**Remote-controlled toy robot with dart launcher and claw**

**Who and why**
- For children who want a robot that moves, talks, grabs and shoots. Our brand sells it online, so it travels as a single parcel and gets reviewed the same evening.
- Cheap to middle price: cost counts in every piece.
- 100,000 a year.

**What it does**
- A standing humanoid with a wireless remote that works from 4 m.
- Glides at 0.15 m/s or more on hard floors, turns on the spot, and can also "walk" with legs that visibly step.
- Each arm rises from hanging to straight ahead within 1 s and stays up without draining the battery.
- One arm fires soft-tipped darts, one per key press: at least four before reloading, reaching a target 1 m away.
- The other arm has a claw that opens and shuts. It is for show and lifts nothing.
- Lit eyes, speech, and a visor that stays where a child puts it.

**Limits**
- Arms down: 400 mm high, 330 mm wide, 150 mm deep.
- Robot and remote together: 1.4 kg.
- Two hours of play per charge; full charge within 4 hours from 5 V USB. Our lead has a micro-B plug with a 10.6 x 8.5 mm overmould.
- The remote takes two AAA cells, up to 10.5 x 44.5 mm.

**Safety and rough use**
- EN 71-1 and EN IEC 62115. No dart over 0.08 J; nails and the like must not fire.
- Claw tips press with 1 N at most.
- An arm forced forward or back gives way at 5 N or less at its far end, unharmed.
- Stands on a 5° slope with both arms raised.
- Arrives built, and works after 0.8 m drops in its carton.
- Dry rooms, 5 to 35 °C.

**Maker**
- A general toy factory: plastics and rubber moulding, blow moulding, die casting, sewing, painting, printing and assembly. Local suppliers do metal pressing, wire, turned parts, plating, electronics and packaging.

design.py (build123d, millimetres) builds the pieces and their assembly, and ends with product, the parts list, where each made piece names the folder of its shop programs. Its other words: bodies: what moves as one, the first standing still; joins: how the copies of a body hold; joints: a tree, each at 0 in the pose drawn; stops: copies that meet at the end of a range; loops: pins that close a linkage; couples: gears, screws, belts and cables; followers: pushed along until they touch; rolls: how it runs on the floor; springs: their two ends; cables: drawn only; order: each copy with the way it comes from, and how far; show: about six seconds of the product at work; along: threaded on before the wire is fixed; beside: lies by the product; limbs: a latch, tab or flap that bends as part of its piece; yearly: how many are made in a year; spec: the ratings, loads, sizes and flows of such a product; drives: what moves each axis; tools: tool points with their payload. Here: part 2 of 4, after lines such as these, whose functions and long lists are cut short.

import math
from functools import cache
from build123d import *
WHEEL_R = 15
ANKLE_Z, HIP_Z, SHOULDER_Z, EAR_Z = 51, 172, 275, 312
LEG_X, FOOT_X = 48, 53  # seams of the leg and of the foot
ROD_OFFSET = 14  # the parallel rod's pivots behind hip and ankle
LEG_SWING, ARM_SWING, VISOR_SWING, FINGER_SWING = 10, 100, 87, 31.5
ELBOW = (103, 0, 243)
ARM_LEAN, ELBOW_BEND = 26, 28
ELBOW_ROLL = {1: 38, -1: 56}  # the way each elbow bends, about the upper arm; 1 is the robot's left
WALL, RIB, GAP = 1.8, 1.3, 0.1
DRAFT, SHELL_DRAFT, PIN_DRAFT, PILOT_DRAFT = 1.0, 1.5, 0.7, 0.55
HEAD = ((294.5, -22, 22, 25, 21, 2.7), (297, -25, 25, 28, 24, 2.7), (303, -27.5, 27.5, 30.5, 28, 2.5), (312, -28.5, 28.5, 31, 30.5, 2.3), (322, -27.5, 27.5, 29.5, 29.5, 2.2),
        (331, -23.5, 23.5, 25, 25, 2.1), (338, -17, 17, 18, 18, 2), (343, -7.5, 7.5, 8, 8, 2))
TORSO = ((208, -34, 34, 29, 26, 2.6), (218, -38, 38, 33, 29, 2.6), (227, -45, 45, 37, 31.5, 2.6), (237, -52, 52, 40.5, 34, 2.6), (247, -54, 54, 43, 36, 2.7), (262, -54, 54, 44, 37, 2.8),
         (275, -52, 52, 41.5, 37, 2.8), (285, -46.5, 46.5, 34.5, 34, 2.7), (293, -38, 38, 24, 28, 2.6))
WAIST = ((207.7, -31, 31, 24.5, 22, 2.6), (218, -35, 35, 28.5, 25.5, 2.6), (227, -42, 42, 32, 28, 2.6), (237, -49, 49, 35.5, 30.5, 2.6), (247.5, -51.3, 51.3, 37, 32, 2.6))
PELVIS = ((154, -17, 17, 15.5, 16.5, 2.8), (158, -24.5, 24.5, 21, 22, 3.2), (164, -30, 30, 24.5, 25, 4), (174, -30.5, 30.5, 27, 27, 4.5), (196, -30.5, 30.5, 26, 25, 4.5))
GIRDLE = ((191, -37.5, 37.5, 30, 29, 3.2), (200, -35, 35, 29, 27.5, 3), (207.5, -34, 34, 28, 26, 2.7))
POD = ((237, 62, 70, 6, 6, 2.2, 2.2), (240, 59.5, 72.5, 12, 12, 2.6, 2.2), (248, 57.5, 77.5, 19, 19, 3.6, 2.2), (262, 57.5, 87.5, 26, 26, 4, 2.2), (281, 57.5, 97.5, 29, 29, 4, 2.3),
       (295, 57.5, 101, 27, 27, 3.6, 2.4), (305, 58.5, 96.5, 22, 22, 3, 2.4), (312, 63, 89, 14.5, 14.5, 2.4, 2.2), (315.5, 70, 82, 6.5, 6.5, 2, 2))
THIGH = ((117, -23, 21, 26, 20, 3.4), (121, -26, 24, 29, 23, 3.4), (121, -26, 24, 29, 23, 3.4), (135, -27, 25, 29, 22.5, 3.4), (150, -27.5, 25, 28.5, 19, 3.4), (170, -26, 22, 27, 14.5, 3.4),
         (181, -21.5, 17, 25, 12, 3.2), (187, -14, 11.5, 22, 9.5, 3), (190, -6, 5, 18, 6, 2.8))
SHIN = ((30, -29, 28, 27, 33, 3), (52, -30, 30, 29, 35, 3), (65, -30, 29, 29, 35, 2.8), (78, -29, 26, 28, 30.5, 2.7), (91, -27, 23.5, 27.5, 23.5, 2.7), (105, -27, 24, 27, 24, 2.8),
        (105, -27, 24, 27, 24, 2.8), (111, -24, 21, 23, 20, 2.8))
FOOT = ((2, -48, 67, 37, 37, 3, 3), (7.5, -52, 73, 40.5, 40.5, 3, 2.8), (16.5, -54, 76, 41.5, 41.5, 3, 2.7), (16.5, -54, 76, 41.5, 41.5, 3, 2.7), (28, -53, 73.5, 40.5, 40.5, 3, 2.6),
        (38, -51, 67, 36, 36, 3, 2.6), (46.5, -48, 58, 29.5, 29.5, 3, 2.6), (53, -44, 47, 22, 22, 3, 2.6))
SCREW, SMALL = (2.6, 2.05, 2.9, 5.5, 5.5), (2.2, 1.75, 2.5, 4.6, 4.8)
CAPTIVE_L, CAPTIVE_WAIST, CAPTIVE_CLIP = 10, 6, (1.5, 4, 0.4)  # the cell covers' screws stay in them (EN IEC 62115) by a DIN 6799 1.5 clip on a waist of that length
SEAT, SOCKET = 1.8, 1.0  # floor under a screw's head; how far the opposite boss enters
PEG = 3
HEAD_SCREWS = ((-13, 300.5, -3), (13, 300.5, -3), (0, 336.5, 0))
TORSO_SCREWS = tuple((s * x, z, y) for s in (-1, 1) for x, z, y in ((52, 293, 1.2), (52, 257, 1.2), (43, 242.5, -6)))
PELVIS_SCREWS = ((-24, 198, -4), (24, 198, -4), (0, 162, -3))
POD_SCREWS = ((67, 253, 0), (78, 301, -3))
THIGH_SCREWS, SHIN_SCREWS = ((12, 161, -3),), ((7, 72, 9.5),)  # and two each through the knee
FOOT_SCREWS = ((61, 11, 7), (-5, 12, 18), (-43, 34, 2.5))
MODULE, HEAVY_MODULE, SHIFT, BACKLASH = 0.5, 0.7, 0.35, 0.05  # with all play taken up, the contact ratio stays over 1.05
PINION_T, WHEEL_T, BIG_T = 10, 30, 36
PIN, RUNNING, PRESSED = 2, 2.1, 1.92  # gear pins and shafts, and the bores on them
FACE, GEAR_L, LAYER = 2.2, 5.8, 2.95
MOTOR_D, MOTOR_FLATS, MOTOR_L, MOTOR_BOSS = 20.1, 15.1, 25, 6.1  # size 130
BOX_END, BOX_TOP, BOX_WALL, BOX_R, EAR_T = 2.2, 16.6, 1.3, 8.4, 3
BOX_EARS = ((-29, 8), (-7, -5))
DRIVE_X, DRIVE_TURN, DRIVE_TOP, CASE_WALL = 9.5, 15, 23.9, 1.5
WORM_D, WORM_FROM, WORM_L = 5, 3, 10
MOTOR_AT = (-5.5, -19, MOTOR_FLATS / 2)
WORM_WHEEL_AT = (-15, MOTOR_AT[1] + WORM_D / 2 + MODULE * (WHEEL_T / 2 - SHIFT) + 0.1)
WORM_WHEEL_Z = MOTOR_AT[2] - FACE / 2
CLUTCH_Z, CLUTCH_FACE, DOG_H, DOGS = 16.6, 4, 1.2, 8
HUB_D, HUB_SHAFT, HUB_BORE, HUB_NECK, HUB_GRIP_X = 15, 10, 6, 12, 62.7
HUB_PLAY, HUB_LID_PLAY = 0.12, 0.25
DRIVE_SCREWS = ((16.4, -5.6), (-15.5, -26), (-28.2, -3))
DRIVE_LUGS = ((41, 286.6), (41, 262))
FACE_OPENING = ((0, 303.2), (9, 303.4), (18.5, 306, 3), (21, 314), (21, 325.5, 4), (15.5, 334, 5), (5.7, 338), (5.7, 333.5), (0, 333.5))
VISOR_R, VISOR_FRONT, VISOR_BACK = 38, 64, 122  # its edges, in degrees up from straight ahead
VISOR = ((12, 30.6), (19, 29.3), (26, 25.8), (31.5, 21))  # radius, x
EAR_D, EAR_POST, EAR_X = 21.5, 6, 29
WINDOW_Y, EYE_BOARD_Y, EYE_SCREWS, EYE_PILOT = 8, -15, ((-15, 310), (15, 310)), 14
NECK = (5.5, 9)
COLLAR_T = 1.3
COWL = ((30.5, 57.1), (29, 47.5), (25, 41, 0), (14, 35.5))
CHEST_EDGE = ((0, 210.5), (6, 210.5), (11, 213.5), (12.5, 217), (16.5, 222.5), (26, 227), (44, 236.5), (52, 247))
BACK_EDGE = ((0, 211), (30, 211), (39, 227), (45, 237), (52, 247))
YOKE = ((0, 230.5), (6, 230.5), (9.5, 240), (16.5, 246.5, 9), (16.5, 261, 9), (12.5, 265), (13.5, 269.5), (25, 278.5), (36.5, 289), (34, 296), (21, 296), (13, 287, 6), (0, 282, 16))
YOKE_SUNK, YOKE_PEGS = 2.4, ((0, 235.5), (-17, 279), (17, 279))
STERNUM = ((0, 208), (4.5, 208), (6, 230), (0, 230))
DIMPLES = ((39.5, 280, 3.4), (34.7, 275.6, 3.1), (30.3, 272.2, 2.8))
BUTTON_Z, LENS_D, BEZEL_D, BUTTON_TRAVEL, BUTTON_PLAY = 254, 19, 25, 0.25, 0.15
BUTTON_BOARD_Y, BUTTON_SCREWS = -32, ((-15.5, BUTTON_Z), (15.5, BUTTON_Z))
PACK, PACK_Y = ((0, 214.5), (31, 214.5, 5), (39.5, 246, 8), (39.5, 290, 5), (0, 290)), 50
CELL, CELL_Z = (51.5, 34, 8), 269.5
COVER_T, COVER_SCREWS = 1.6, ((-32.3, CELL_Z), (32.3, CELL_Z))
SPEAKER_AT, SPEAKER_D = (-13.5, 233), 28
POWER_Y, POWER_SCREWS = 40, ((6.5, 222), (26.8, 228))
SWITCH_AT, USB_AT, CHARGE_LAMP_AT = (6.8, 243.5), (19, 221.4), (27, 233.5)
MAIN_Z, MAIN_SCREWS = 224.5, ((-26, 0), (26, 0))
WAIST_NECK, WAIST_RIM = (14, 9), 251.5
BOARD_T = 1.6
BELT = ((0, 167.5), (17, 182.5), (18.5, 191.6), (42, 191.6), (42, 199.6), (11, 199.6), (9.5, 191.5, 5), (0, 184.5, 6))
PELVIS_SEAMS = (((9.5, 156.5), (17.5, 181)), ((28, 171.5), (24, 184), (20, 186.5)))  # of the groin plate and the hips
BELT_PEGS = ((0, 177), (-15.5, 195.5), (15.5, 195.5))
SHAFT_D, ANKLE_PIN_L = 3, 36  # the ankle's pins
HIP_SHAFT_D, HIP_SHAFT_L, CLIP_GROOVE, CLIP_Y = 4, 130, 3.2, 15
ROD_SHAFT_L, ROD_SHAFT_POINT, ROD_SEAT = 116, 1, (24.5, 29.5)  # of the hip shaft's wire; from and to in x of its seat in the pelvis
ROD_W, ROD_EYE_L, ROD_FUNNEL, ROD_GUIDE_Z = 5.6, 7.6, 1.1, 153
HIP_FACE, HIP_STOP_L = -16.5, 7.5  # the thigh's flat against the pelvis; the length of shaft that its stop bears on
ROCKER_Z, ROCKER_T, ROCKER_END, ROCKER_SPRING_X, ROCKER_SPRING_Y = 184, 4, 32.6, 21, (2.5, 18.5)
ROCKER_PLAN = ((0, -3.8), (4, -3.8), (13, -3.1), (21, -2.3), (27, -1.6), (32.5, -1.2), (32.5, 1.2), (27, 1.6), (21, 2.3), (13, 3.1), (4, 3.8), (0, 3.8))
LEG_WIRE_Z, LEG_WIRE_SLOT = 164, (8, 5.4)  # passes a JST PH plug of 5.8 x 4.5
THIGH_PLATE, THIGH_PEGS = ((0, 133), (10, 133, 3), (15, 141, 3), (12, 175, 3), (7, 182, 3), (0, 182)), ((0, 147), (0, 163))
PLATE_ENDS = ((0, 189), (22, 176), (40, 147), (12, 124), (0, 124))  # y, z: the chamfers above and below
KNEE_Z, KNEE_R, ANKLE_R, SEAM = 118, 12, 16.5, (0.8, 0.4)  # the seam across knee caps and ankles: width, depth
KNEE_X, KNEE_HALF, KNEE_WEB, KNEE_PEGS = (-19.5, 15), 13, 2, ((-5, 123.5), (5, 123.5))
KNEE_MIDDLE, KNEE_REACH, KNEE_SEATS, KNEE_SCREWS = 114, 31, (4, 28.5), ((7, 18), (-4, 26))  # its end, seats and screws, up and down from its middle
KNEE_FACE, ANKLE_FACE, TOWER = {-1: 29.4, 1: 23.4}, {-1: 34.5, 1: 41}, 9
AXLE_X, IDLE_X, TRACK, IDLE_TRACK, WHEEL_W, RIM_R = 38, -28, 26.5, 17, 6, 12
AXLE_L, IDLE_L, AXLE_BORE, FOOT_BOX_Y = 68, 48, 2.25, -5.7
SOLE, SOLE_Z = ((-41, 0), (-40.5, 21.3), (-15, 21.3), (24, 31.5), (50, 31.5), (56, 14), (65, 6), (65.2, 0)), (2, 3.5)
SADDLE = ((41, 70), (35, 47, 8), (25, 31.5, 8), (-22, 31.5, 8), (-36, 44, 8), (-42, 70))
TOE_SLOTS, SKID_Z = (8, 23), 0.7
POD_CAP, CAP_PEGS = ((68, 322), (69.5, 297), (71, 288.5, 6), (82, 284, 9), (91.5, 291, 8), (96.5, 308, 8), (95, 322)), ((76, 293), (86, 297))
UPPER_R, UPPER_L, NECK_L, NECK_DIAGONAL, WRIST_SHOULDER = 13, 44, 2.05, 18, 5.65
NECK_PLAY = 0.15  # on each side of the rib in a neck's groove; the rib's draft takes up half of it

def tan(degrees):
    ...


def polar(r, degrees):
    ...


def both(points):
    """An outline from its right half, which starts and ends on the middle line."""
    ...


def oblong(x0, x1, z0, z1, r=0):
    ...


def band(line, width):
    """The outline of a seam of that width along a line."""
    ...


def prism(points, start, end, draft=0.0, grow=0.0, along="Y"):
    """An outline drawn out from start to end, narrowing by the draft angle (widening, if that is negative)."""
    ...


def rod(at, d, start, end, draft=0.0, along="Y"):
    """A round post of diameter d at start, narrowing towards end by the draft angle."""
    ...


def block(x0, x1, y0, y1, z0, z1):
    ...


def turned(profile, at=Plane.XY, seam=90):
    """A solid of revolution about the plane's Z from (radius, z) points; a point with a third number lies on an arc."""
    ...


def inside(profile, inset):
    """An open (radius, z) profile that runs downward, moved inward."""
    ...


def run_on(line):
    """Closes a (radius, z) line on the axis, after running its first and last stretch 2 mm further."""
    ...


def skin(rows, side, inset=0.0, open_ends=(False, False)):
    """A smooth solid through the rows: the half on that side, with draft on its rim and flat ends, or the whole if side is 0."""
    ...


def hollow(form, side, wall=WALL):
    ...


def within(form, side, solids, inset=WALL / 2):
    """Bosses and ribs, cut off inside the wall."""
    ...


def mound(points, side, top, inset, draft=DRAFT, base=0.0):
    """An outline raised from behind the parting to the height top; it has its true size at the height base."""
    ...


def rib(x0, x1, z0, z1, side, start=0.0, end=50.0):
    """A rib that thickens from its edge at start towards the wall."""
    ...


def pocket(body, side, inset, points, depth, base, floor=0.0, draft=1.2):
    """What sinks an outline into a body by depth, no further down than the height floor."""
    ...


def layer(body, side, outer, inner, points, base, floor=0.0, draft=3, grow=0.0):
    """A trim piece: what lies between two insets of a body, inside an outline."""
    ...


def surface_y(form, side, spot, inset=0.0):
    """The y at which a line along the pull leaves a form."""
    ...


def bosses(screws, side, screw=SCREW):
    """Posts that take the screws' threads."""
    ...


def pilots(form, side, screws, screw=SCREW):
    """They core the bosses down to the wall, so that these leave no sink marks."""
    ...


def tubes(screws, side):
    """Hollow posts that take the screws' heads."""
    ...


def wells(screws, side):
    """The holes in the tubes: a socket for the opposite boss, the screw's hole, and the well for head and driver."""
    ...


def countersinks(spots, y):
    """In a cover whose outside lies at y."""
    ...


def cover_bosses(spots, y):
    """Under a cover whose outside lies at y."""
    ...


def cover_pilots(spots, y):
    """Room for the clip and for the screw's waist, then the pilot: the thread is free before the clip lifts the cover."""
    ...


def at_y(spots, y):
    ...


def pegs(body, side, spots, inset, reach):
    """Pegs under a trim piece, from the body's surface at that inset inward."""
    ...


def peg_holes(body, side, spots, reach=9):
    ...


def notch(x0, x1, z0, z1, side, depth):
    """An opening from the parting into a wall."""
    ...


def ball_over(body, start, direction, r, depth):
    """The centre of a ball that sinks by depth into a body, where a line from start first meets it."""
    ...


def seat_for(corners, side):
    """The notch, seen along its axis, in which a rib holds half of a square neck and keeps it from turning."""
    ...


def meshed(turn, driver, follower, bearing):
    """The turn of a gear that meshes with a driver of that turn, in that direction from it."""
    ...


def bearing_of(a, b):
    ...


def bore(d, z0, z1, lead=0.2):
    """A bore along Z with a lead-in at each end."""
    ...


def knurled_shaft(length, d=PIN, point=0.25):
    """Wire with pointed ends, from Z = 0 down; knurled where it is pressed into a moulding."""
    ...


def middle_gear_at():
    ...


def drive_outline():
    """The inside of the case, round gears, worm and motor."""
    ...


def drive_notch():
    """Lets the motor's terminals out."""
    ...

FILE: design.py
def make_shoulder_case():
    x, y, z = MOTOR_AT
    middle, lean = middle_gear_at(), DRIVE_TOP * tan(PIN_DRAFT)
    with BuildPart() as part:
        add(prism(drive_outline(), DRIVE_TOP, -CASE_WALL, PIN_DRAFT, CASE_WALL - 0.2 + lean, "Z"))
        add([rod(spot, SMALL[3] + 2 * lean, DRIVE_TOP, -CASE_WALL, PIN_DRAFT, "Z") for spot in DRIVE_SCREWS])
        add(prism(drive_outline(), DRIVE_TOP + 1, 0, PIN_DRAFT, lean, "Z"), mode=Mode.SUBTRACT)
        add(rod(WORM_WHEEL_AT, 4.8, WORM_WHEEL_Z - 0.1, -0.5, -DRAFT, "Z"))  # seats of the two gear pins
        add(rod(middle, 4.2, WORM_WHEEL_Z + LAYER - 0.1, -0.5, -DRAFT, "Z"))
        add(prism(oblong(x - 1.5, x - 0.2, y - 11, y + 5), z - 1.6, -0.5, -PIN_DRAFT, along="Z"))  # the motor's face stops here
        add(prism(oblong(x + 13, x + 19.8, y + MOTOR_D / 2 + 0.2, y + MOTOR_D / 2 + 1.3), z + 1, -0.5, -PIN_DRAFT, along="Z"))
        add([rod(spot, PIN + 0.04, 1.9, 12, along="Z") for spot in (WORM_WHEEL_AT, middle)], mode=Mode.SUBTRACT)
        add([rod(spot, SMALL[1], DRIVE_TOP + 0.2, DRIVE_TOP - 14, PIN_DRAFT, "Z") for spot in DRIVE_SCREWS], mode=Mode.SUBTRACT)
        add([rod((0, 0), HUB_SHAFT - 0.36 + HUB_PLAY, -3, 1, along="Z"), rod((y, z), MOTOR_BOSS + 0.1, x - 3, x, along="X"), drive_notch()], mode=Mode.SUBTRACT)
    return part.part


def make_shoulder_lid():
    x, y, z = MOTOR_AT
    middle, lean, top = middle_gear_at(), DRIVE_TOP * tan(PIN_DRAFT), DRIVE_TOP + CASE_WALL
    with BuildPart() as part:
        add(prism(drive_outline(), DRIVE_TOP, top, DRAFT, CASE_WALL - 0.2 + lean, "Z"))
        add([rod(spot, SMALL[3] + 1, DRIVE_TOP, top, DRAFT, "Z") for spot in DRIVE_SCREWS])
        add(rod(WORM_WHEEL_AT, 4.2, WORM_WHEEL_Z + GEAR_L + 0.2, DRIVE_TOP + 0.5, -PIN_DRAFT, "Z"))
        add(rod(middle, 4.6, CLUTCH_Z + CLUTCH_FACE + 0.5, DRIVE_TOP + 0.5, -DRAFT, "Z"))
        add([prism(oblong(x + k, x + k + RIB, y - 5, y + 3.5), MOTOR_FLATS + 0.03, DRIVE_TOP + 0.5, -DRAFT, along="Z") for k in (4, 16)])  # hold the motor down
        for lug_x, lug_z in DRIVE_LUGS:  # slotted lugs for the torso's bosses
            up, out = lug_z - SHOULDER_Z, lug_x - DRIVE_X
            lug = prism(oblong(-1, 1, up - 3.6, up + 3.6), top - 0.5, out + 3, PIN_DRAFT, 0.05, "Z")
            slot = prism([(up - 1.45, out - 1.45, 1.3), (up + 1.45, out - 1.45, 1.3), (up + 1.6, out + 4), (up - 1.6, out + 4)], -2, 2, along="X")
            add(Rot(0, 0, -DRIVE_TURN) * lug.cut(slot))
        add([rod(spot, PIN + 0.04, 10, DRIVE_TOP + 0.1, along="Z") for spot in (WORM_WHEEL_AT, middle)], mode=Mode.SUBTRACT)
        add([rod((0, 0), HUB_D + HUB_LID_PLAY, 20, top + 0.01, along="Z"), *(rod(spot, SMALL[2], 20, 30, along="Z") for spot in DRIVE_SCREWS)], mode=Mode.SUBTRACT)
    return part.part


def drive_place(hand):
    return Rot(0, 0, 90 - 90 * hand) * Plane((DRIVE_X, 0, SHOULDER_Z), x_dir=(0, 1, 0), z_dir=(1, 0, 0)).location * Rot(0, 0, DRIVE_TURN)


def shoulder_train():
    """Places in the drive of motor, worm, worm wheel, middle gear and clutch gear."""
    middle, lead = middle_gear_at(), math.pi * MODULE
    motor = Plane(MOTOR_AT, x_dir=(0, 1, 0), z_dir=(-1, 0, 0)).location
    worm = motor * Pos(0, 0, WORM_FROM)
    middle_turn = meshed(0, BIG_T, PINION_T, bearing_of((0, 0), middle))
    wheel_turn = meshed(middle_turn, BIG_T, PINION_T, bearing_of(middle, WORM_WHEEL_AT))
    tooth = MOTOR_AT[0] - WORM_FROM - WORM_WHEEL_AT[0] - math.radians((wheel_turn + 90) % (360 / WHEEL_T)) * MODULE * WHEEL_T / 2
    return [motor, worm * Rot(0, 0, -360 * tooth / lead), Pos(*WORM_WHEEL_AT, WORM_WHEEL_Z) * Rot(0, 0, wheel_turn), Pos(*middle, WORM_WHEEL_Z + LAYER) * Rot(0, 0, middle_turn), Pos(0, 0, CLUTCH_Z)]


# ================================================================ head
def ear_plane(x=0.0):
    return Plane((x, 0, EAR_Z), x_dir=(0, 1, 0), z_dir=(1, 0, 0))


def head_skin(side, inset):
    return skin(HEAD, side, inset)


@cache
def head_form(side, inset):
    chin, floor = both([(0, 295.9), (7, 295.9), (5.3, 307), (0, 307)]), HEAD[0][0]
    ears = turned([(0, -EAR_X + inset), (9.5 - inset, -EAR_X + inset + 0.25), (13 - inset, -22), (13 - inset, 22), (9.5 - inset, EAR_X - inset - 0.25), (0, EAR_X - inset)], ear_plane(), 90 * -side)
    parts = [ears, mound(oblong(-NECK[0], NECK[0], floor - 4.5, floor + 4), side, NECK[1], inset)]
    if side < 0:
        parts += [mound(chin, side, 33, inset, 2, 29), mound(oblong(-5.7, 5.7, 333.5, 341.5), side, 25.5, inset, 2, 20) & turned([(0, -9), (34.5 - inset, -9), (34.5 - inset, 9), (0, 9)], ear_plane(), 90)]
    return head_skin(side, inset).fuse(*parts)


def head_notches(side):
    floor = HEAD[0][0]
    return [*(rod((0, EAR_Z), EAR_POST - 0.9, hand * 22, hand * 32, along="X") for hand in (-1, 1)), notch(-NECK[0] + WALL + 0.3, NECK[0] - WALL - 0.3, floor - 7, floor, side, NECK[1] - WALL - 0.3)]


def neck_flange(side):
    top = TORSO[-1][0] - WALL - 0.35
    return prism(oblong(-NECK[0] - 2, NECK[0] + 2, top - 1.6, top), 0, side * (NECK[1] + 3), PIN_DRAFT)


def chin_webs(side):
    """They tie the two lower bosses to the floor."""
    return [rib(x - 2.2, x + 2.2, HEAD[0][0], z, side, 0.3 if side > 0 else SOCKET + 0.2 - y) for x, z, y in HEAD_SCREWS[:2]]


def make_head_front():
    with BuildPart() as part:
        add([hollow(head_form, -1), neck_flange(-1)])
        add(within(head_form, -1, bosses(HEAD_SCREWS, -1) + chin_webs(-1)))
        add([*head_notches(-1), *pilots(head_skin, -1, HEAD_SCREWS)], mode=Mode.SUBTRACT)
        add(face_opening(), mode=Mode.SUBTRACT)
    return part.part


def face_opening():
    """The opening between brow and chin guard."""
    edge = [(0, 307.2), (5.6, 307.2), (6.2, 304.6), *FACE_OPENING[2:]]
    return prism(both(edge), -8, -40, -2, -0.4).cut(head_skin(-1, WALL + 0.6))


def eye_post_cores():
    """The eye board's long posts are cored from behind, beyond their pilots."""
    return [rod(spot, 2.4, EYE_BOARD_Y + BOARD_T + EYE_PILOT + RIB, 40, -PIN_DRAFT) for spot in EYE_SCREWS]


def make_head_back():
    y, z = polar(VISOR_R - 2.1, 180 - VISOR_BACK)
    fin = prism([(3, EAR_Z + z + 0.25), (y + 2, EAR_Z + z - 0.1), (y + 6.5, 329), (y - 4, 329)], -9, 9, along="X").cut(head_skin(1, WALL / 2))
    with BuildPart() as part:
        add([hollow(head_form, 1), neck_flange(1)])
        add(within(head_form, 1, tubes(HEAD_SCREWS, 1) + chin_webs(1) + bosses(at_y(EYE_SCREWS, EYE_BOARD_Y + BOARD_T), 1, SMALL)))
        add([fin & prism(oblong(x - 1.1, x + 1.1, 320, 350), 0, 40, DRAFT) for x in (-5, 5)])  # the raised visor stops on these
        add([*head_notches(1), *wells(HEAD_SCREWS, 1), *eye_post_cores(), *(rod(spot, SMALL[1], EYE_BOARD_Y + BOARD_T - 0.2, EYE_BOARD_Y + BOARD_T + EYE_PILOT, PILOT_DRAFT) for spot in EYE_SCREWS)], mode=Mode.SUBTRACT)
    return part.part


def make_face_window():
    with BuildPart() as part:
        add(layer(head_skin, -1, WALL + GAP, WALL + GAP + 1.3, both([(0, 304), (32, 304), (32, 346), (3.6, 346), (3.6, 333.1), (0, 333.1)]), 20, WINDOW_Y, 1))
    return part.part


def visor_body(inset):
    """Inside, its flat sides have draft."""
    line, half = inside([*VISOR, (VISOR_R, 0, 0), *((r, -x) for r, x in VISOR[::-1])], inset), VISOR[0][1] - inset
    sides = prism(oblong(-half, half, -50, 50), EAR_Z - 40, EAR_Z + 45, PIN_DRAFT * bool(inset), 40 * tan(PIN_DRAFT) * bool(inset), "Z")
    return turned(run_on(line), ear_plane(), 270) & sides


def make_visor():
    """Of clear amber plastic: the eyes shine through it, and the remote's infrared reaches the receiver when it is down."""
    r, x = VISOR[-1]
    ray = lambda a, r: (-r * math.cos(math.radians(a)), EAR_Z + r * math.sin(math.radians(a)))
    middle, eye = (VISOR_FRONT + VISOR_BACK) / 2, EAR_D / 2 - 1.5
    fan = prism([ray(middle - 90, eye), ray(VISOR_FRONT, 26), ray(VISOR_FRONT, 60), ray(VISOR_BACK, 60), ray(VISOR_BACK, 26), ray(middle + 90, eye)], -40, 40, along="X")
    with BuildPart() as part:
        add(visor_body(0).cut(visor_body(1.6)))
        add([turned([(r - 0.9, s * (x + 0.55)), (r + 0.2, s * (x + 0.4)), (r + 0.7, s * (x - 0.3)), (r - 0.4, s * (x - 0.5))], ear_plane(), 270) for s in (-1, 1)])  # two ridges
        add(fan.fuse(rod((0, EAR_Z), 2 * eye + 0.4, -40, 40, along="X")), mode=Mode.INTERSECT)
        add(rod((0, EAR_Z), EAR_POST + 0.25, -40, 40, along="X"), mode=Mode.SUBTRACT)
    return part.part


def make_ear_cap():
    """Z outward from the head's ear pad; the post is the visor's pivot, and its shoulder squeezes the foam ring by a third."""
    r, post = EAR_D / 2, EAR_POST / 2
    octagon = [polar(r / math.cos(math.pi / 8), 22.5 + 45 * k) for k in range(8)]
    with BuildPart() as part:
        add([prism(octagon, 2.2, 6.2, DRAFT, along="Z"), prism(octagon, 6.2, 7.3, 45, -4 * tan(DRAFT), "Z")])
        add(turned([(0, 2), (r - 1.5, 2), (r - 1.6, 5.4), (6.15, 5.4), (6.1, 2.95), (0, 2.95)]), mode=Mode.SUBTRACT)
        add(turned([(0, -3), (post - 0.8, -3), (post - 0.5, -2.6), (post - 0.5, 0), (post, 0), (post, 3.5), (0, 3.5)]))
        add(turned([(0, 8), (4.62, 8), (4.5, 4.2), (1.55, 4.2), (1.45, -1), (0, -1)]), mode=Mode.SUBTRACT)
    return part.part


def make_ear_lens():
    with BuildPart() as part:
        add(turned([(0, 7.9), (3.2, 7.9), (3.25, 5.3), (4.45, 5.3), (4.5, 7.3), (8, 7.3), (7.9, 8), (6, 9.3), (0, 9.3)]))
        add([Rot(0, 0, 11.25 + 22.5 * k) * prism([(7.8, 7.8), (7.75, 8.4), (6.45, 9.25), (5.7, 9.25), (5.7, 8.6)], -0.3, 0.3) for k in range(16)])  # ribs round its edge
    return part.part


def make_collar():
    z = TORSO[-1][0] + GAP
    ring = lambda a, b, h: Wire([Edge.make_ellipse(a, b, Plane((0, 1, z + h)))])
    with BuildPart() as part:
        add(Solid.make_loft([ring(36, 29.5, 0), ring(35.8, 29.4, 1.4), ring(30, 28.5, 7)], ruled=True))
        add(Solid.make_loft([ring(26.3, 25, COLLAR_T), ring(28.8, 27.2, 7.5)], ruled=True), mode=Mode.SUBTRACT)
        add(prism([(-13, z - 1), (-12.5, z + COLLAR_T + 0.2), (-3, z + 8), (-40, z + 8), (-40, z - 1)], -40, 40, along="X"), mode=Mode.SUBTRACT)
        add(prism(oblong(-NECK[0] - 0.1, NECK[0] + 0.1, -20, NECK[1] + 0.1), z - 1, z + 3, along="Z"), mode=Mode.SUBTRACT)
    return part.part


# ================================================================ torso
def torso_skin(side, inset):
    return skin(TORSO, side, inset)


def cell_bay(inset):
    """The cell's pocket and the cover's rebate in the back."""
    half_x, half_z = CELL[0] / 2 + 2.2, CELL[1] / 2 + 0.6
    floor = PACK_Y - COVER_T - CELL[2] - 1
    return [prism(oblong(-half_x, half_x, CELL_Z - half_z, CELL_Z + half_z, 2), floor - inset * 0.8, PACK_Y + 1, -DRAFT, inset * 0.8),
            prism(cover_outline(), PACK_Y - COVER_T - inset * 0.8, PACK_Y + 1.5, -DRAFT, 0.15 + inset * 0.8)]


def cover_outline():
    return oblong(-36, 36, CELL_Z - CELL[1] / 2 - 1.6, CELL_Z + CELL[1] / 2 + 1.6, 3)


@cache
def torso_form(side, inset):
    line, flanks = inside(COWL, inset), mound(oblong(-COWL[0][1], COWL[0][1], 200, 350), side, 60, inset)
    cowls = [turned([*run_on(line)[:-2], line[-1], (0, line[-1][1])], Plane((0, 0, SHOULDER_Z), x_dir=(0, 1, 0), z_dir=(hand, 0, 0)), 90 + 90 * side) & flanks for hand in (-1, 1)]
    if side > 0:
        return torso_skin(side, inset).fuse(*cowls, prism(both(PACK), 8, PACK_Y - inset, DRAFT, 0.5 - inset) & prism(both(PACK), 14, 60, DRAFT, 2)).cut(*cell_bay(inset))
    return torso_skin(side, inset).fuse(*cowls).cut(pocket(torso_skin, side, inset, both(YOKE), YOKE_SUNK, 38, 13))


def torso_notches(side):
    """The neck, the hubs' bearings, and the armour's lower edge."""
    edge = CHEST_EDGE if side < 0 else BACK_EDGE
    below = [*edge[1:], (58, edge[-1][1] - 6), (58, 190), (-58, 190), (-58, edge[-1][1] - 6), *((-x, z) for x, z in edge[:0:-1])]
    return [notch(-NECK[0] - 0.12, NECK[0] + 0.12, TORSO[-1][0] - 4, TORSO[-1][0] + 2, side, NECK[1] + 0.1),
            *(rod((0, SHOULDER_Z), HUB_D - 0.1, hand * 50, hand * 60, along="X") for hand in (-1, 1)), prism(below, -side * 3, side * 46, 1, 0.4)]


def stop_webs():
    """They tie the bosses that stop the arms to the cowls' ends and rims."""
    stops = [(x, z) for x, z, _ in TORSO_SCREWS if z > WAIST_RIM]
    ends = [rib(x, math.copysign(COWL[0][1], x), z - 1.8, z + 1.8, -1, 0.2) for x, z in stops]
    return ends + [rib(x - math.copysign(0.3, x), x + math.copysign(0.8, x), z, z + math.copysign(12, z - SHOULDER_Z), -1, 0.2) for x, z in stops]


def make_torso_front():
    board = at_y(BUTTON_SCREWS, BUTTON_BOARD_Y)
    with BuildPart() as part:
        add(hollow(torso_form, -1))
        add(layer(torso_skin, -1, -0.7, WALL / 2, both(STERNUM), 33, 20))
        add(within(torso_form, -1, bosses(TORSO_SCREWS, -1) + stop_webs() + bosses(board, -1, SMALL)))
        add(torso_notches(-1), mode=Mode.SUBTRACT)
        add([*pilots(torso_form, -1, TORSO_SCREWS), *(rod((x, z), SMALL[1], y + 1, y - 6.2) for x, z, y in board), *peg_holes(torso_skin, -1, YOKE_PEGS), rod((0, BUTTON_Z), LENS_D + 3.6, -30, -50)], mode=Mode.SUBTRACT)
        add([Solid.make_sphere(r, Plane(ball_over(torso_skin(-1, 0), (x, -60, z), (0, 1, 0), r, r / 4.5))) for x, z, r in DIMPLES], mode=Mode.SUBTRACT)
    return part.part


def pack_holes():
    """Speaker grille, switch slot and lamp hole."""
    wall = lambda points: prism(points, PACK_Y - 3, PACK_Y + 1)
    (sx, sz), (wx, wz) = SPEAKER_AT, SWITCH_AT
    slots = [wall(oblong(sx - half, sx + half, sz + k - 1, sz + k + 1, 0.9)) for k, half in ((-8, 6), (-4, 9.5), (0, 10.5), (4, 9.5), (8, 6))]
    return [*slots, wall(oblong(wx - 4.6, wx + 4.6, wz - 2, wz + 2, 0.5)), rod(CHARGE_LAMP_AT, 2.5, PACK_Y - 3, PACK_Y + 1)]


def plug_window():
    """In the bay's floor: with the cell lifted out, its plug is pulled up and out here."""
    return prism(oblong(12, 27.4, CELL_Z - 21, CELL_Z - 5, 1), PACK_Y - 14, PACK_Y - 9, DRAFT)


def usb_notch():
    """In the pack's underside, for a USB micro-B plug's overmould of 10.6 x 8.5."""
    return prism(oblong(USB_AT[0] - 5.5, USB_AT[0] + 5.5, PACK[0][1] - 4, PACK[0][1] + WALL + 0.4), POWER_Y - 3.1, PACK_Y + 2, -DRAFT)


def make_torso_back():
    lugs = [(hand * x, z, 1.05) for hand in (-1, 1) for x, z in DRIVE_LUGS]
    power, inner = at_y(POWER_SCREWS, POWER_Y), PACK_Y - WALL
    r = SPEAKER_D / 2
    with BuildPart() as part:
        add(hollow(torso_form, 1))
        add(within(torso_form, 1, tubes(TORSO_SCREWS, 1) + bosses(lugs, 1) + bosses(power, 1, SMALL)))
        add([*cover_bosses(COVER_SCREWS, PACK_Y), *(prism(oblong(*sorted((x, x - math.copysign(3.8, x))), z - 1.9, z + 1.9), PACK_Y - CAPTIVE_L - 1.9, PACK_Y - COVER_T - 0.8, -DRAFT) for x, z in COVER_SCREWS)])  # webs tie the bosses to the cell's bay
        add(turned([(r - 2, 0.5), (r - 2, -1), (r + 0.1, -1), (r + 0.2, -3), (r + 1.2, -3), (r + 1.3, 0.5)], Plane((SPEAKER_AT[0], inner, SPEAKER_AT[1]), z_dir=(0, 1, 0))))  # the speaker's seat
        add(torso_notches(1), mode=Mode.SUBTRACT)
        add([*wells(TORSO_SCREWS, 1), *pilots(torso_form, 1, lugs), *pilots(torso_form, 1, power, SMALL), *cover_pilots(COVER_SCREWS, PACK_Y), *pack_holes(), plug_window(), usb_notch()], mode=Mode.SUBTRACT)
    return part.part


def make_cell_cover():
    with BuildPart() as part:
        add(prism(cover_outline(), PACK_Y - COVER_T, PACK_Y, DRAFT))
        add([prism(oblong(-16, 16, CELL_Z + k - 0.6, CELL_Z + k + 0.6, 0.5), PACK_Y - 0.4, PACK_Y + 1) for k in (-6, 0, 6)], mode=Mode.SUBTRACT)  # grip
        add(countersinks(COVER_SCREWS, PACK_Y), mode=Mode.SUBTRACT)
    return part.part


def make_yoke():
    with BuildPart() as part:
        add(layer(torso_skin, -1, 0.7, YOKE_SUNK - GAP, both(YOKE), 38, 13.2, 0.6, -0.9))
        add(pegs(torso_skin, -1, YOKE_PEGS, 1.5, 2.9))
        add(rod((0, BUTTON_Z), LENS_D + 4, -30, -50), mode=Mode.SUBTRACT)
    return part.part


def button_plane():
    """Z forward from the button board's face."""
    return Plane((0, BUTTON_BOARD_Y, BUTTON_Z), x_dir=(1, 0, 0), z_dir=(0, -1, 0))


def make_bezel():
    r, rim = LENS_D / 2 + 0.15, BEZEL_D / 2
    with BuildPart() as part:
        add(turned([(r, 7.2), (r + 1.55, 7.2), (r + 1.6, 11.4), (rim, 11.4), (rim - 0.1, 12.3), (rim - 1.3, 13.2), (r + 0.1, 12.4)]))
    return part.part


def make_chest_lens():
    r, dome = LENS_D / 2, lambda x, radius: (x, 0.2 + math.sqrt(radius ** 2 - x ** 2))
    with BuildPart() as part:
        add(turned([(0, 5 + BUTTON_PLAY), (1.5, 5 + BUTTON_PLAY), dome(1.6, 13.5), (*dome(5, 13.5), 0), dome(r - 1.4, 13.5), (r - 1.3, 6), (r - 0.1, 5.6), (r, 0.7), (r + 1.35, 0.7), (r + 1.25, 7.15), (r, 7.15), dome(r - 0.1, 15), (*dome(5, 15), 0), dome(0, 15)]))
        lines = turned([(5.9, 9), (6.4, 9), (6.4, 16), (5.9, 16)]).fuse(*(Rot(0, 0, 45 + 90 * k) * block(6.1, r - 0.4, -0.25, 0.25, 9, 16) for k in range(4)))
        add(lines.cut(Solid.make_sphere(14.75, Plane((0, 0, 0.2)))), mode=Mode.SUBTRACT)  # a ring and four spokes
    return part.part


def waist_body(inset):
    """The skin with a straight rim, which stands inside the torso."""
    body = skin(WAIST, 0, inset, (False, True))
    *below, top = body.faces().sort_by(Axis.Z)
    rim = Solid.extrude(top, (0, 0, WAIST_RIM - WAIST[-1][0]))
    return Solid(Shell([*below, *rim.faces().sort_by(Axis.Z)[1:]])).fix()


def waist_room(inset=WALL):
    floor = WAIST[0][0]
    return waist_body(inset).fuse(prism(oblong(-WAIST_NECK[0], WAIST_NECK[0], -WAIST_NECK[1], WAIST_NECK[1], 4), floor + 3, floor - 8, DRAFT, -inset, "Z"))


def waist_notches():
    """Room for the chest button in front, and for the shoulder drives behind."""
    return [prism(oblong(-half, half, BUTTON_Z - 12, BUTTON_Z + 5, 2), side * 12, side * 45, -DRAFT) for side, half in ((-1, 21), (1, 37.1))]


def waist_holes():
    """Four closed eyes, which the torso's lowest bosses pass through."""
    return [rod((x, z), d, y, side * 45, -PIN_DRAFT) for x, z, y in TORSO_SCREWS if z < WAIST_RIM for side, d in ((-1, SCREW[3] + 0.4), (1, SCREW[4] + 2.8))]

def make_waist():
    floor, top, (nx, ny) = WAIST[0][0], WAIST_RIM, WAIST_NECK
    lip = GIRDLE[-1][0] - WALL - 0.35
    with BuildPart() as part:
        add(waist_body(0))
        add(prism([(0, floor + 0.05), (45, floor + 0.85), (45, top - 0.85), (0, top - 0.05), (-45, top - 0.85), (-45, floor + 0.85)], -60, 60, along="X"), mode=Mode.INTERSECT)  # draft
        for side in (-1, 1):
            add([prism(oblong(-nx, nx, lip - 1, floor + 1), 0, side * ny, DRAFT), prism(oblong(-nx - 3, nx + 3, lip - 1.6, lip), 0, side * (ny + 3), PIN_DRAFT)])
        for hand in (-1, 1):  # the studs on the flanks
            add(turned([(0, -1), (5.8, -1), (5.6, 3), (4.6, 4), (2.8, 4.1), (2.4, 4.7), (0, 4.9)], Plane((hand * 36.2, 0, 221), x_dir=(0, 1, 0), z_dir=(hand * 0.82, 0, -0.57)), 37))
        add([waist_room(), *waist_notches()], mode=Mode.SUBTRACT)
        add([rod(spot, SMALL[3], MAIN_Z, floor + 1, -PIN_DRAFT, "Z") for spot in MAIN_SCREWS])
        add([rod(spot, SMALL[1], MAIN_Z + 0.2, floor + 3, PIN_DRAFT, "Z") for spot in MAIN_SCREWS], mode=Mode.SUBTRACT)
        add(waist_holes(), mode=Mode.SUBTRACT)
    return part.part


# ================================================================ pelvis
@cache
def pelvis_skin(side, inset):
    return skin(PELVIS, side, inset).fuse(skin(GIRDLE, side, inset))


@cache
def pelvis_form(side, inset):
    buckle = both([(0, 187.5, 5), (7.5, 193, 6), (9.5, 206.5, 6), (0, 206.5)])
    return pelvis_skin(side, inset).fuse(mound(buckle, side, 33.5, inset, 3, 31)) if side < 0 else pelvis_skin(side, inset)


def pelvis_notches(side):
    """Waist, hip shaft, rocker and leg wires."""
    top = GIRDLE[-1][0]
    return [notch(-WAIST_NECK[0] - 0.12, WAIST_NECK[0] + 0.12, top - 4, top + 2, side, WAIST_NECK[1] + 0.1), rod((0, HIP_Z), HIP_SHAFT_D, -40, 40, along="X"),
            *(notch(hand * 26, hand * 33, ROCKER_Z - 2.6, ROCKER_Z + 2.6, side, 4.4) for hand in (-1, 1)), *(rod((0, LEG_WIRE_Z), 4, hand * 24, hand * 33, along="X") for hand in (-1, 1))]


def rocker_bearings(side):
    return within(pelvis_form, side, [rib(-6, 6, z - RIB / 2, z + RIB / 2, side) for z in (ROCKER_Z + s * (ROCKER_T / 2 + RIB / 2 + 0.25) for s in (-1, 1))])


def spring_seat(side):
    """A cored post for one of the rocker's two springs, with a spigot that centres it."""
    spot, y = (ROCKER_SPRING_X, ROCKER_Z), ROCKER_SPRING_Y[1]
    post = rod(spot, 7, side * y, side * 40, -DRAFT).fuse(rod(spot, 4.5, side * (y + 1), side * (y - 2), 2))
    return within(pelvis_form, side, [post.cut(rod(spot, 2.6, side * (y - 3), surface_y(pelvis_form, side, spot, WALL), DRAFT))])


def make_pelvis_front():
    with BuildPart() as part:
        add(hollow(pelvis_form, -1))
        add(within(pelvis_form, -1, bosses(PELVIS_SCREWS, -1)) + rocker_bearings(-1) + spring_seat(-1))
        add([*pelvis_notches(-1), rod((0, 0), 4.25, 176, 192, along="Z"), *pilots(pelvis_form, -1, PELVIS_SCREWS), *peg_holes(pelvis_skin, -1, BELT_PEGS, 4)], mode=Mode.SUBTRACT)
        add(prism(both([(0, 191, 3), (5, 195, 4), (6.5, 204, 4), (0, 204)]), -33, -35).cut(prism(both([(0, 192.8, 2), (3.9, 196, 3), (5, 202.7, 3), (0, 202.7)]), -32, -36)), mode=Mode.SUBTRACT)  # the buckle's rim
        for hand in (-1, 1):
            add([prism(band([(hand * x, z) for x, z in seam], 0.9), -12, -40).cut(skin(PELVIS, -1, 0.5)) for seam in PELVIS_SEAMS], mode=Mode.SUBTRACT)
    return part.part


def make_pelvis_back():
    seats = [rib(hand * ROD_SEAT[0], hand * (ROD_SEAT[1] + 3), HIP_Z - 4.2, HIP_Z + 4.2, 1, ROD_OFFSET - 4.5) for hand in (-1, 1)]
    with BuildPart() as part:
        add(hollow(pelvis_form, 1))
        add(within(pelvis_form, 1, tubes(PELVIS_SCREWS, 1) + seats) + rocker_bearings(1) + spring_seat(1))
        add([*pelvis_notches(1), rod((0, 0), 4.25, 176, 192, along="Z"), *wells(PELVIS_SCREWS, 1), rod((ROD_OFFSET, HIP_Z), HIP_SHAFT_D - 0.03, -40, 40, along="X")], mode=Mode.SUBTRACT)
    return part.part


def make_belt():
    with BuildPart() as part:
        add(layer(pelvis_skin, -1, -1.4, -GAP, both(BELT), 26, 0, 0.6))
        add(pegs(pelvis_skin, -1, BELT_PEGS, -0.7, 3.2))
    return part.part


def make_rocker():
    """Couples the legs in opposite phase, and so holds the torso upright; tapered, it bends to the hips' stops at 32 MPa. Its springs face each other, and leave it unbent at rest."""
    half = ROCKER_T / 2
    with BuildPart() as part:
        for side in (-1, 1):
            add(prism(both(ROCKER_PLAN), 0, side * 3, DRAFT, along="Z"))
        add(prism(both([(0, -half), (25, -half), (ROCKER_END + 1, -1.1), (ROCKER_END + 1, 1.1), (25, half), (0, half)]), -5, 5), mode=Mode.INTERSECT)
        for side in (-1, 1):
            add([rod((0, 0), 4.05, 0, side * 5, PIN_DRAFT, "Z"), Pos(side * ROCKER_END, 0, 0) * Solid.make_sphere(2.08)])
            add([rod((ROCKER_SPRING_X, 0), 7, side * 1.2, side * ROCKER_SPRING_Y[0]), rod((ROCKER_SPRING_X, 0), 4.5, side * 2, side * (ROCKER_SPRING_Y[0] + 2), 2)])
        add([rod((0, 0), 1.7, 0, side * 6, -PIN_DRAFT, "Z") for side in (-1, 1)], mode=Mode.SUBTRACT)
    return part.part


def clip_grooves():
    """From and to along the hip shaft of the groove for a DIN 6799 3.2 clip, on each side."""
    return LEG_X + CLIP_Y, LEG_X + CLIP_Y + 0.65


def make_hip_shaft():
    with BuildPart() as part:
        Cylinder(HIP_SHAFT_D / 2, HIP_SHAFT_L)
        chamfer(part.edges().filter_by(GeomType.CIRCLE), 0.3)
        a, b = clip_grooves()
        add([turned([(CLIP_GROOVE / 2, hand * a), (HIP_SHAFT_D, hand * a), (HIP_SHAFT_D, hand * b), (CLIP_GROOVE / 2, hand * b)]) for hand in (-1, 1)], mode=Mode.SUBTRACT)
    return part.part


def make_rod_shaft():
    return knurled_shaft(ROD_SHAFT_L, HIP_SHAFT_D, ROD_SHAFT_POINT)


# ================================================================ legs: the left one is drawn, X forward and +Y outward; the right one is its mirror image
def thigh_skin(side, inset):
    return skin(THIGH, side, inset)


@cache
def thigh_form(side, inset):
    pad = mound([(-9.5, 120.5), (9.5, 120.5), (9.5, 128.5, 4), (-9.5, 128.5, 4)], side, KNEE_FACE[side], inset, DRAFT, 20)
    if side > 0:
        return thigh_skin(side, inset).fuse(pad, rod((0, HIP_Z), 12 - 2 * inset, 5, CLIP_Y - 0.05 - inset, 3))
    return thigh_skin(side, inset).fuse(pad).cut(prism([(HIP_FACE, 200), (HIP_FACE, 154, 2), (-30, 146), (-60, 146), (-60, 200)], -60, 60, 0, inset, "X"))


def knee_seat(side, end):
    """The knee's room in the thigh (end 1) or the shin (end -1), with the knee's own draft."""
    return prism(oblong(*KNEE_X, KNEE_MIDDLE - end, KNEE_MIDDLE + end * (KNEE_REACH + 1))[::end], -side * 3, side * (KNEE_HALF + 0.05), PIN_DRAFT, 0.05 + (KNEE_HALF + 3) * tan(PIN_DRAFT))


def knee_screws(end, side):
    """Where the outer half's bosses (side 1) or the inner half's tubes (side -1) clamp the knee."""
    return [(x, KNEE_MIDDLE + end * z, side * KNEE_WEB / 2 - (side < 0) * (SOCKET + 0.2)) for x, z in KNEE_SCREWS]


def leg_screws(end, side):
    return [*(THIGH_SCREWS if end > 0 else SHIN_SCREWS), *knee_screws(end, side)]


def bulkhead(end, side):
    """The knee's second seat; the first is the shell's floor."""
    z = KNEE_MIDDLE + end * KNEE_SEATS[1]
    return rib(-35, 35, z - 0.5, z + 0.5, side, 0.3).cut(knee_seat(side, end))


def hip_stop():
    """The slot round the rod shaft, whose ends stop the swing."""
    travel, r = ROD_OFFSET * math.sin(math.radians(LEG_SWING)), HIP_SHAFT_D / 2
    return oblong(-ROD_OFFSET - r - 0.2, -ROD_OFFSET + r + 0.4, HIP_Z - travel - r - 0.03, HIP_Z + travel + r + 0.03, r)


def hip_slots():
    """In the thigh's flat: the slots of the stop, of the rocker and of the wires, and the lead-ins for the hip shaft and the rocker."""
    (w, h), rocker = LEG_WIRE_SLOT, oblong(-2.15, 2.15, ROCKER_Z - 2.6, ROCKER_Z + 2.4)
    slots = [prism(points, HIP_FACE - 1, HIP_FACE + WALL + 0.6) for points in (rocker, oblong(-w / 2, w / 2, LEG_WIRE_Z - h / 2, LEG_WIRE_Z + h / 2, 1))]
    lead_ins = [rod((0, HIP_Z), HIP_SHAFT_D + 3.8, HIP_FACE - 1, HIP_FACE + 1, 45), prism(rocker, HIP_FACE - 1, HIP_FACE + 0.5, 45, 1.4)]
    return [prism(hip_stop(), HIP_FACE - 1, HIP_FACE + HIP_STOP_L + 1, -0.5), *slots, *lead_ins]


def rod_guide():
    """A fork that holds the rod's upper eye in line while the leg is pushed on."""
    x, y, half = 0.1 - ROD_OFFSET, FOOT_X - LEG_X, ROD_W / 2 + 0.35
    gap = [(x - half - 1.5, -1), (x + half + 1.5, -1), (x + half, 2), (x + half - 0.1, y + 2.4), (x - half + 0.1, y + 2.4), (x - half, 2)]
    return rib(-35, x + half + 3, ROD_GUIDE_Z - 0.5, ROD_GUIDE_Z + 0.5, 1, 0.5).cut(prism(gap, ROD_GUIDE_Z - 2, ROD_GUIDE_Z + 2, along="Z"))


def thigh_half(side):
    screws = leg_screws(1, side)
    inner = [*bosses(screws, side), rod_guide()] if side > 0 else [*tubes(screws, side), prism(hip_stop(), HIP_FACE + HIP_STOP_L, HIP_FACE, -DRAFT, WALL)]
    with BuildPart() as part:
        add(hollow(thigh_form, side).cut(knee_seat(side, 1)))
        add(within(thigh_form, side, [*inner, bulkhead(1, side), rod((0, HIP_Z), HIP_SHAFT_D + 3.2, side * 6, side * 30, -DRAFT)]))
        add([rod((0, HIP_Z), HIP_SHAFT_D + 0.2, -30, 30), *(rod(spot, PEG + 0.1, side * (KNEE_FACE[side] - 4), side * 40) for spot in KNEE_PEGS)], mode=Mode.SUBTRACT)
        add([*pilots(thigh_skin, side, screws), *peg_holes(thigh_skin, side, THIGH_PEGS, 4), rod((0, HIP_Z), HIP_SHAFT_D + 2, 5.5, 6.5, 45)] if side > 0 else [*wells(screws, side), *hip_slots()], mode=Mode.SUBTRACT)
    return part.part


def clip_window():
    """The hip's clip goes in and out here, from behind."""
    return prism(oblong(-20, -5, HIP_Z - 4.2, HIP_Z + 4.2), 4, CLIP_Y + 1.6, DRAFT)


@cache
def make_left_thigh_plate():
    with BuildPart() as part:
        add(layer(thigh_skin, 1, -5.2, -GAP, both(THIGH_PLATE), 18, 4, 6) & prism(PLATE_ENDS, -30, 30, along="X"))
        add(thigh_skin(1, -3.6) & prism(both(THIGH_PLATE), 4, 60, 3, -2) & prism(PLATE_ENDS, -30, 30, 0, -1.5, "X"), mode=Mode.SUBTRACT)
        add(clip_window(), mode=Mode.SUBTRACT)
        add(pegs(thigh_skin, 1, THIGH_PEGS, -4.4, 7.5))
    return part.part


def make_right_thigh_plate():
    return mirror(make_left_thigh_plate(), Plane.XZ)


def make_knee_cap():
    """Z outward, Y up."""
    dish = lambda less: turned([(0, -less), (KNEE_R - less, -less), (KNEE_R - 0.05 - less, 1 - less / 2), (KNEE_R - 2 - less / 3, 2.4 - less), (5, 2.4 - less), (4.6, 1.9), (0, 1.9)])
    with BuildPart() as part:
        add(dish(0))
        add([block(s * 5.5, s * 20, -SEAM[0] / 2, SEAM[0] / 2, -0.1, 5).cut(dish(SEAM[1])) for s in (-1, 1)], mode=Mode.SUBTRACT)
        add([rod((x, z - KNEE_Z), PEG, 0.5, -2.8, along="Z") for x, z in KNEE_PEGS])
    return part.part


def make_knee():
    """An H-beam that two screws clamp in the thigh and two in the shin; the rod runs on one side of its web, the wires on the other."""
    (back, front), low, high = KNEE_X, KNEE_MIDDLE - KNEE_REACH, KNEE_MIDDLE + KNEE_REACH
    spots, web = [(x, z) for end in (-1, 1) for x, z, _ in knee_screws(end, 1)], KNEE_WEB / 2
    with BuildPart() as part:
        for side in (-1, 1):
            add(prism(oblong(back, front, low, high), side * web, 0, -PIN_DRAFT))
            add([rib(x0, x0 + 1.5, low, high, -side, -KNEE_HALF, 0) for x0 in (back, front - 1.5)])
            add([rib(-6, front - 1, z - 0.7, z + 0.7, -side, -KNEE_HALF, 0) for z in (KNEE_MIDDLE + end * KNEE_SEATS[0] for end in (-1, 1))])  # they bear on the shells' floors
        add([rod(spot, SCREW[4] + 2.4, 0, web + SOCKET) for spot in spots] + [rod(spot, SCREW[3], 0, knee_screws(1, -1)[0][2]) for spot in spots])  # a socket for the boss, a spigot for the tube
        add([rod(spot, SCREW[3] + 0.1, web, web + 2, -5) for spot in spots] + [rod(spot, SCREW[2], -5, 5) for spot in spots], mode=Mode.SUBTRACT)
    return part.part


def ankle_ear(side, inset):
    face = ANKLE_FACE[side] - inset
    return turned([(0, 8), (ANKLE_R + 0.5 - inset, 8), (ANKLE_R - inset, face - 2.5 + inset * 0.6), (ANKLE_R - 2.5 - inset * 0.4, face), (0, face)], Plane((0, 0, ANKLE_Z), z_dir=(0, side, 0)), 37)


@cache
def shin_form(side, inset):
    ear = ankle_ear(side, inset)
    if not inset:
        ear = ear.cut(block(-20, 20, side * 12, side * 50, ANKLE_Z - SEAM[0] / 2, ANKLE_Z + SEAM[0] / 2).cut(ankle_ear(side, SEAM[1])))
    return skin(SHIN, side, inset).fuse(ear)


def shin_notches(side):
    """The skirt's corners land on the foot just beyond the leg's swing, and relieve the rod."""
    skirt = [(45, 58), (29, 47), (22, 35), (13, 33.9), (-13, 33.9), (-22, 35), (-31, 47), (-45, 58), (-45, 20), (45, 20)]
    return [knee_seat(side, -1), prism(skirt, -side * 3, side * 46, PIN_DRAFT, 0.45)]


def shin_half(side):
    tower, screws = FOOT_X - LEG_X + side * (TOWER + 0.2), leg_screws(-1, side)
    with BuildPart() as part:
        add(hollow(shin_form, side))
        add(shin_notches(side), mode=Mode.SUBTRACT)
        add(within(shin_form, side, [*(bosses if side > 0 else tubes)(screws, side), bulkhead(-1, side), rod((0, ANKLE_Z), 6.4, tower, side * 50, -PIN_DRAFT)]))
        add([rod((0, ANKLE_Z), SHAFT_D + 0.32, tower - side * 0.2, tower + side * 9.5, PIN_DRAFT), rod((0, ANKLE_Z), 2.9, tower, side * (ANKLE_FACE[side] - 2.5), PIN_DRAFT), *(pilots(shin_form, side, screws) if side > 0 else wells(screws, side))], mode=Mode.SUBTRACT)
    return part.part


def make_ankle_pin():
    return knurled_shaft(ANKLE_PIN_L, SHAFT_D)


def make_leg_rod():
    """With the leg it forms a parallelogram from pelvis to foot; its upper eye has a funnel for the rod shaft."""
    half = ROD_EYE_L / 2
    with BuildPart() as part:
        for side in (-1, 1):
            add(prism(oblong(-ROD_OFFSET - ROD_W / 2, -ROD_OFFSET + ROD_W / 2, ANKLE_Z, HIP_Z), 0, side * 1.7, DRAFT))
            add([rod((-ROD_OFFSET, z), d, 0, side * half, DRAFT) for z, d in ((ANKLE_Z, 7.6), (HIP_Z, 8.6))])
        add([Plane((-ROD_OFFSET, 0, z), z_dir=(0, 1, 0)) * bore(d + 0.2, -half, half, lead) for z, d, lead in ((ANKLE_Z, SHAFT_D, 0.2), (HIP_Z, HIP_SHAFT_D, ROD_FUNNEL))], mode=Mode.SUBTRACT)
    return part.part


@cache
def foot_form(side, inset):
    body = skin(FOOT, side, inset)
    if not inset:  # the step behind the toe cap
        body = body.cut(prism([(68, 48.5), (38, 24), (22, 24), (22, 62), (68, 62)], -side * 3, side * 50, -DRAFT).cut(skin(FOOT, side, 0.6)))
    tower = mound([(-21, 26), (7, 26), (7, 58, 6), (-21, 58, 6)], side, TOWER, inset)
    tongue = mound([(37.5, 44), (47, 44), (44, 59), (41, 64.5), (34.8, 64.5), (35.4, 52)], side, 11.5, inset)
    return body.cut(prism(SADDLE, -side * 3, side * 50, -DRAFT, inset)).fuse(tower, tongue)


def sole_outline(points):
    return [*points, *((x, -y) for x, y in points[-2:0:-1])]


def foot_notches(side):
    return [prism(sole_outline(SOLE), -2, SOLE_Z[1] + 2.2, 0, 0.15, "Z"), notch(-19, -4, 54, 62, side, 3.2)]


def toe_slots(side):
    """Round-bottomed grooves that follow the toe cap."""
    r, grooves = 3.4, []
    for y in TOE_SLOTS:
        centres = [ball_over(skin(FOOT, side, 0), (100, side * y, z), (-1, 0, 0), r, 0.8) for z in (23.5, 29.5, 35.5)]
        path = Edge.make_three_point_arc(*centres)
        grooves += [Solid.sweep(Face(Wire.make_circle(r, Plane(centres[0], x_dir=(path % 0).cross(Vector(0, -1, 0)), z_dir=path % 0))), Wire([path])), *(Solid.make_sphere(r + 0.03, Plane(c)) for c in centres[::2])]
    return grooves


def foot_half(side):
    bearings = [(x, track + WHEEL_W / 2 + 0.3) for x, track in ((AXLE_X, TRACK), (IDLE_X, IDLE_TRACK))]
    with BuildPart() as part:
        add(hollow(foot_form, side))
        inner = [rod((x, WHEEL_R), 5, side * y, side * 50, -PIN_DRAFT) for x, y in bearings] + (bosses if side > 0 else tubes)(FOOT_SCREWS, side)
        add(within(foot_form, side, inner) + [rod((x, ANKLE_Z), 6.4, side * 4, side * (TOWER - 1), -DRAFT) for x in (0, -ROD_OFFSET)])
        for cut in (*foot_notches(side), *toe_slots(side)):
            add(cut, mode=Mode.SUBTRACT)
        add([rod((x, WHEEL_R), AXLE_BORE, side * (y - 0.2), surface_y(foot_form, side, (x, WHEEL_R), WALL) - side * 0.3, PIN_DRAFT) for x, y in bearings], mode=Mode.SUBTRACT)
        add([rod((0, ANKLE_Z), SHAFT_D - 0.03, -12, 12), rod((-ROD_OFFSET, ANKLE_Z), SHAFT_D + 0.08, 0, side * 7.3)], mode=Mode.SUBTRACT)
        add(pilots(foot_form, side, FOOT_SCREWS) if side > 0 else wells(FOOT_SCREWS, side), mode=Mode.SUBTRACT)
    return part.part


def foot_gearbox_place():
    return Pos(AXLE_X, FOOT_BOX_Y, WHEEL_R) * Rot(90, 0, 0)


def sole_eyes():
    """Centre and diameter of the lugs' eyes, round two of the foot's screw tubes."""
    return [((x, z), SCREW[4] + 2.65 + 2 * (y + SOCKET + 1.2) * tan(PIN_DRAFT)) for x, z, y in FOOT_SCREWS[:2]]


def make_sole():
    """Carries the gearbox, and hangs on the foot by a hook at the toe and an eye in the middle."""
    low, high = SOLE_Z
    posts = [(AXLE_X + x, FOOT_BOX_Y - z) for x, z in BOX_EARS]
    with BuildPart() as part:
        add(prism(sole_outline(SOLE), low, high, DRAFT, along="Z"))
        add(prism(oblong(60.5, 64.5, -5, 5, 1.5), low + 0.2, SKID_Z, 10, along="Z"))  # catches the robot when it tips with raised arms
        add([rod(spot, SCREW[3], WHEEL_R - EAR_T, low + 0.5, -DRAFT, "Z") for spot in posts])
        add([prism(oblong(x - 6.2, x + ahead, -1.1, 1.1), z + 6.2, low + 0.5, -PIN_DRAFT, along="Z") for ((x, z), _), ahead in zip(sole_eyes(), (2.2, 6.2))])
        add([rod(spot, SCREW[1] + 0.05, WHEEL_R, high + 0.3, PIN_DRAFT, "Z") for spot in posts] + [rod(spot, d, -3, 3) for spot, d in sole_eyes()], mode=Mode.SUBTRACT)
        add([block(x - 11.3, x + 13.5, s * (y - WHEEL_W / 2 - 0.6), s * (y + 5.5), 0, 5) for x, y in ((AXLE_X, TRACK), (IDLE_X - 2, IDLE_TRACK)) for s in (-1, 1)], mode=Mode.SUBTRACT)
    return part.part


def make_wheel():
    w, r = WHEEL_W / 2, RIM_R
    with BuildPart() as part:
        add(turned([(0, -w), (2.6, -w), (2.7, -0.9), (r - 1.6, -0.9), (r - 1.5, -w), (r - 0.4, -w), (r, -w + 0.5), (r, w - 0.5), (r - 0.4, w), (r - 1.5, w), (r - 1.6, 0.9), (2.7, 0.9), (2.6, w), (0, w)]))
        add(bore(PRESSED, -w, w), mode=Mode.SUBTRACT)
    return part.part


def make_tyre():
    with BuildPart() as part:
        Cylinder(WHEEL_R, WHEEL_W - 0.4)
        fillet(part.edges().filter_by(GeomType.CIRCLE), 1)
        Cylinder(RIM_R - 0.28, WHEEL_W, mode=Mode.SUBTRACT)  # stretched onto the rim
    return part.part


@cache
def make_left_thigh_outer():
    return thigh_half(1)


def make_right_thigh_outer():
    return mirror(make_left_thigh_outer(), Plane.XZ)


@cache
def make_left_thigh_inner():
    return thigh_half(-1)


def make_right_thigh_inner():
    return mirror(make_left_thigh_inner(), Plane.XZ)


@cache
def make_left_shin_outer():
    return shin_half(1)


def make_right_shin_outer():
    return mirror(make_left_shin_outer(), Plane.XZ)


@cache
def make_left_shin_inner():
    return shin_half(-1)


def make_right_shin_inner():
    return mirror(make_left_shin_inner(), Plane.XZ)


@cache
def make_left_foot_outer():
    return foot_half(1)


def make_right_foot_outer():
    return mirror(make_left_foot_outer(), Plane.XZ)


@cache
def make_left_foot_inner():
    return foot_half(-1)


def make_right_foot_inner():
    return mirror(make_left_foot_inner(), Plane.XZ)


# ================================================================ shoulder pods (the left one is drawn) and upper arms
def pod_skin(side, inset):
    return skin(POD, side, inset)


@cache
def pod_form(side, inset):
    """The back half carries the rear of the cap as a relief."""
    if side < 0 or inset:
        return pod_skin(side, inset)
    return pod_skin(side, 0).fuse(pod_skin(side, -1.8) & prism(POD_CAP, -1, 50, 2, 0.8))


def pod_arm_plane():
    """Z up the left upper arm, from the elbow."""
    return Plane(ELBOW, x_dir=(math.cos(math.radians(ARM_LEAN)), 0, math.sin(math.radians(ARM_LEAN))), z_dir=(-math.sin(math.radians(ARM_LEAN)), 0, math.cos(math.radians(ARM_LEAN))))


def pod_notches(side):
    return [rod((0, SHOULDER_Z), HUB_D - 0.2, 50, HUB_GRIP_X - 1.4, along="X"), pod_arm_plane() * rod((0, 0), 2 * UPPER_R + 0.4, 0, UPPER_L, along="Z")]


def pod_half(side, hand):
    arm = pod_arm_plane()
    neck = [polar(NECK_DIAGONAL / 2 + 0.15, ELBOW_ROLL[hand] + a) for a in (0, 90, 180, 270)]
    with BuildPart() as part:
        add(hollow(pod_form, side))
        ribs = [rib(HUB_GRIP_X - 0.95, HUB_GRIP_X + 0.95, SHOULDER_Z - 11, SHOULDER_Z + 11, side), arm * rib(-11.6, 20, UPPER_L + NECK_PLAY, UPPER_L + NECK_L - NECK_PLAY, side)]
        add(within(pod_skin, side, ribs + (tubes if side > 0 else bosses)(POD_SCREWS, side)))
        add([*pod_notches(side), notch(HUB_GRIP_X - 2, HUB_GRIP_X + 2, SHOULDER_Z - HUB_NECK / 2 - 0.25, SHOULDER_Z + HUB_NECK / 2 + 0.25, side, HUB_NECK / 2 + 0.05)], mode=Mode.SUBTRACT)
        add(arm * prism(seat_for(neck, side), UPPER_L - 1, UPPER_L + NECK_L + 1, along="Z"), mode=Mode.SUBTRACT)
        add(wells(POD_SCREWS, side) if side > 0 else [*pilots(pod_skin, side, POD_SCREWS), *peg_holes(pod_skin, side, CAP_PEGS, 4)], mode=Mode.SUBTRACT)
    return part.part


def make_left_pod_front():
    return pod_half(-1, 1)


def make_left_pod_back():
    return pod_half(1, 1)


def make_right_pod_front():
    return mirror(pod_half(-1, -1), Plane.YZ)


def make_right_pod_back():
    return mirror(pod_half(1, -1), Plane.YZ)


@cache
def make_left_cap():
    with BuildPart() as part:
        add(layer(pod_skin, -1, -2.4, -GAP, POD_CAP, 22, 0, 2))
        add(pegs(pod_skin, -1, CAP_PEGS, -1.2, 4.5))
    return part.part


def make_right_cap():
    return mirror(make_left_cap(), Plane.YZ)
